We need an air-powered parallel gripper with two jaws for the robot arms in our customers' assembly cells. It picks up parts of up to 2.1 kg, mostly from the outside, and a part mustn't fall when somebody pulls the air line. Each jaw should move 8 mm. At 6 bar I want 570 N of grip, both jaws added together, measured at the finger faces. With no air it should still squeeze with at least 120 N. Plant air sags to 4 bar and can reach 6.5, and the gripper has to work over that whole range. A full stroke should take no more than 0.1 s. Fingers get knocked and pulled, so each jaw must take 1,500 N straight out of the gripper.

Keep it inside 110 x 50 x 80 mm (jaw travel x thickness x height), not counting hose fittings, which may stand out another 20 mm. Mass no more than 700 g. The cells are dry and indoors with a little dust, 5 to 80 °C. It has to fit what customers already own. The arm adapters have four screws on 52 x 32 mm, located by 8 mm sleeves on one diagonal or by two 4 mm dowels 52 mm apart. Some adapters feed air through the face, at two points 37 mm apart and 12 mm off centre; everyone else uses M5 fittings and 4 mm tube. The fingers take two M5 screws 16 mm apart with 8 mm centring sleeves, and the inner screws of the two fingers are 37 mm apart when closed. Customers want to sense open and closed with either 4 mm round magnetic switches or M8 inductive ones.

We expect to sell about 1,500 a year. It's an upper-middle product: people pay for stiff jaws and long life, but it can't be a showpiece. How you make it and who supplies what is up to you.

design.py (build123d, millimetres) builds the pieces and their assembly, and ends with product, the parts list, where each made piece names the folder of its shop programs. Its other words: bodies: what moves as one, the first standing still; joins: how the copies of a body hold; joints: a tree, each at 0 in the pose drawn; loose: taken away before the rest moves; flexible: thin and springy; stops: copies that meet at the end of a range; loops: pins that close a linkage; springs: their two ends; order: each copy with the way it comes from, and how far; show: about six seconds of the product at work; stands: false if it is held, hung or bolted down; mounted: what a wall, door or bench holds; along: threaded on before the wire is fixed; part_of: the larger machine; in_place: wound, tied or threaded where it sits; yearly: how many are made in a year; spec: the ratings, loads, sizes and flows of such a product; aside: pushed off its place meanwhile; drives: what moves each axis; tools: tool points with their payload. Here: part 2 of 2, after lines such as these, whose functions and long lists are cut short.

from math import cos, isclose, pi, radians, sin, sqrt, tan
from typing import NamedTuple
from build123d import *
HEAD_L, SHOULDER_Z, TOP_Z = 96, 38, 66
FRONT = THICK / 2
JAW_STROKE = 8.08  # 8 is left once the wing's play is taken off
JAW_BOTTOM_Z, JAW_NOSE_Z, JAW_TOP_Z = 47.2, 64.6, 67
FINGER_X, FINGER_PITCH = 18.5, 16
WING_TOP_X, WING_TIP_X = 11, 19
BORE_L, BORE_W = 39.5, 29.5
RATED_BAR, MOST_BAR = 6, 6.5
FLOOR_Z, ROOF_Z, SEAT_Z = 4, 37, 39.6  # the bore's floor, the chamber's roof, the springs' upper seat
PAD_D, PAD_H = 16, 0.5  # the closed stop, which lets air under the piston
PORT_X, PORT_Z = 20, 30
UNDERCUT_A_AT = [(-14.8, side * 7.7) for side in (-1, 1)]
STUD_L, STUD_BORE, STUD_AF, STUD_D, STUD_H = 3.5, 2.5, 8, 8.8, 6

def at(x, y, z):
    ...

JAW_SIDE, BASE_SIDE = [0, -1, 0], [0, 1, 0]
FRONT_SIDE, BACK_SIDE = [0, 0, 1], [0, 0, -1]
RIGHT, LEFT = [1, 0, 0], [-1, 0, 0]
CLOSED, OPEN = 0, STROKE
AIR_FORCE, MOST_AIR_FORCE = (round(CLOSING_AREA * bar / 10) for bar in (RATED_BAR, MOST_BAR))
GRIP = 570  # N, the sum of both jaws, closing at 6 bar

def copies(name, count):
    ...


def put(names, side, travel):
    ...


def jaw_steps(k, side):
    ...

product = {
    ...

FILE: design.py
    "order": [
        {"put": ["Body-1"]},
        put(["Stem bush-1"], BASE_SIDE, 30),
        put(copies("Centring sleeve", 2), BASE_SIDE, 10),
        # Seals, bush, band and bore get seal grease; ribs, wings and springs get PTFE grease; both bear 120 C
        put(["Stem seal-1"], JAW_SIDE, 30),
        *jaw_steps(1, RIGHT),
        *jaw_steps(2, LEFT),
        # The jaws stand wide apart, and are pushed in over the wings as the wedge goes down
        {**put(["Wedge hook-1"], JAW_SIDE, 55), "aside": {name: [side * (WING_TIP_X + 1), 0, 0] for k, side in ((1, 1), (2, -1)) for name in (f"Base jaw-{k}", f"Switch cam-{k}", f"Cam screw-{k}")}},
        # The body is turned cylinder side up, and the gasket laid in its groove
        put(["Gasket-1"], BASE_SIDE, 15),
        put(["Inner spring-1"], BASE_SIDE, 40),
        put(["Outer spring-1"], BASE_SIDE, 40),
        {"group": "piston", "steps": [
            {"put": ["Piston-1"]},
            put(copies("Magnet", 2), FRONT_SIDE, 10),
            put(["Piston seal-1"], BASE_SIDE, 12),
            {"put": ["Guide band-1"], "in_place": "wound"},
        ]},
        # The stem's flats line the piston up with the bore; a fixture holds it down until its screw is tight
        put(["@piston"], BASE_SIDE, 30),
        put(["Screw seal-1"], BASE_SIDE, 10),
        put(["Piston screw-1"], BASE_SIDE, 25),
        put(["Spring housing-1"], BASE_SIDE, 35),
        put(copies("Housing screw", 4), BASE_SIDE, 40),
        put(["Centre cover-1"], JAW_SIDE, 15),
        put(copies("Cover screw", 4), JAW_SIDE, 15),
        put(copies("Base plug", 2), BASE_SIDE, 10),
        put(copies("Back plug", 2), BACK_SIDE, 10),
        put(["Purge plug-1", "Purge plug ring-1"], FRONT_SIDE, 10),
        put(["Switch stop-1"], BASE_SIDE, 35),
        put(["Stop screw-1"], FRONT_SIDE, 10),
        put(["Label-1"], FRONT_SIDE, 10),
        put(copies("Elbow washer", 2), FRONT_SIDE, 10),
        *[put([f"Elbow {part}-{k}" for part in ("stud", "body", "ferrule", "button")], FRONT_SIDE, 20) for k in (1, 2)],
        put(["Centring sleeve-3"], JAW_SIDE, 10),
    ],
    "show": [
        {"move": {"piston": OPEN}, "seconds": 1.2},
        {"move": {"piston": OPEN / 5}, "seconds": 1},
        {"move": {"piston": OPEN / 5}, "seconds": 1},
        {"move": {"piston": OPEN}, "seconds": 1.2},
        {"move": {"piston": CLOSED}, "seconds": 1.6},
    ],
    # In use it is bolted to a wrist adapter by its mounting face
    "stands": False,
    "mounted": ["Spring housing-1"],
    "part_of": "robot arm",
    "spec": {
        "size": [HEAD_L, None, None],
        "grams": 600,
        "mates": [["Spring housing-1", "M5"], ["Base jaw-1", "M5"], ["Body-1", "M5"]],
        "work": [{"drive": "piston", "by": "fluid", "out": "right jaw", "travel": JAW_STROKE, "newtons": GRIP, "rated": AIR_FORCE}],
        "loads": [
            {"in": "Spring housing-1", "bar": MOST_BAR},
            {"in": "Body-1", "bar": MOST_BAR},
            {"on": "Base jaw-1", "newtons": 1500, "way": JAW_SIDE, "at": at(FINGER_X + FINGER_PITCH / 2, 0, JAW_TOP_Z)},
            {"on": "Base jaw-2", "newtons": GRIP / 2, "way": LEFT, "at": at(-FINGER_X, 0, JAW_TOP_Z)},
        ],
        "flows": [
            {"of": "air", "bar": RATED_BAR, "in": at(-PORT_X, FRONT + STUD_H / 2, PORT_Z), "out": at(*UNDERCUT_A_AT[1], FLOOR_Z + PAD_H / 2)},
            {"of": "air", "bar": RATED_BAR, "in": at(PORT_X, FRONT + STUD_H / 2, PORT_Z), "out": at(BORE_W / 2, 0, PORT_Z)},
        ],
    },
}
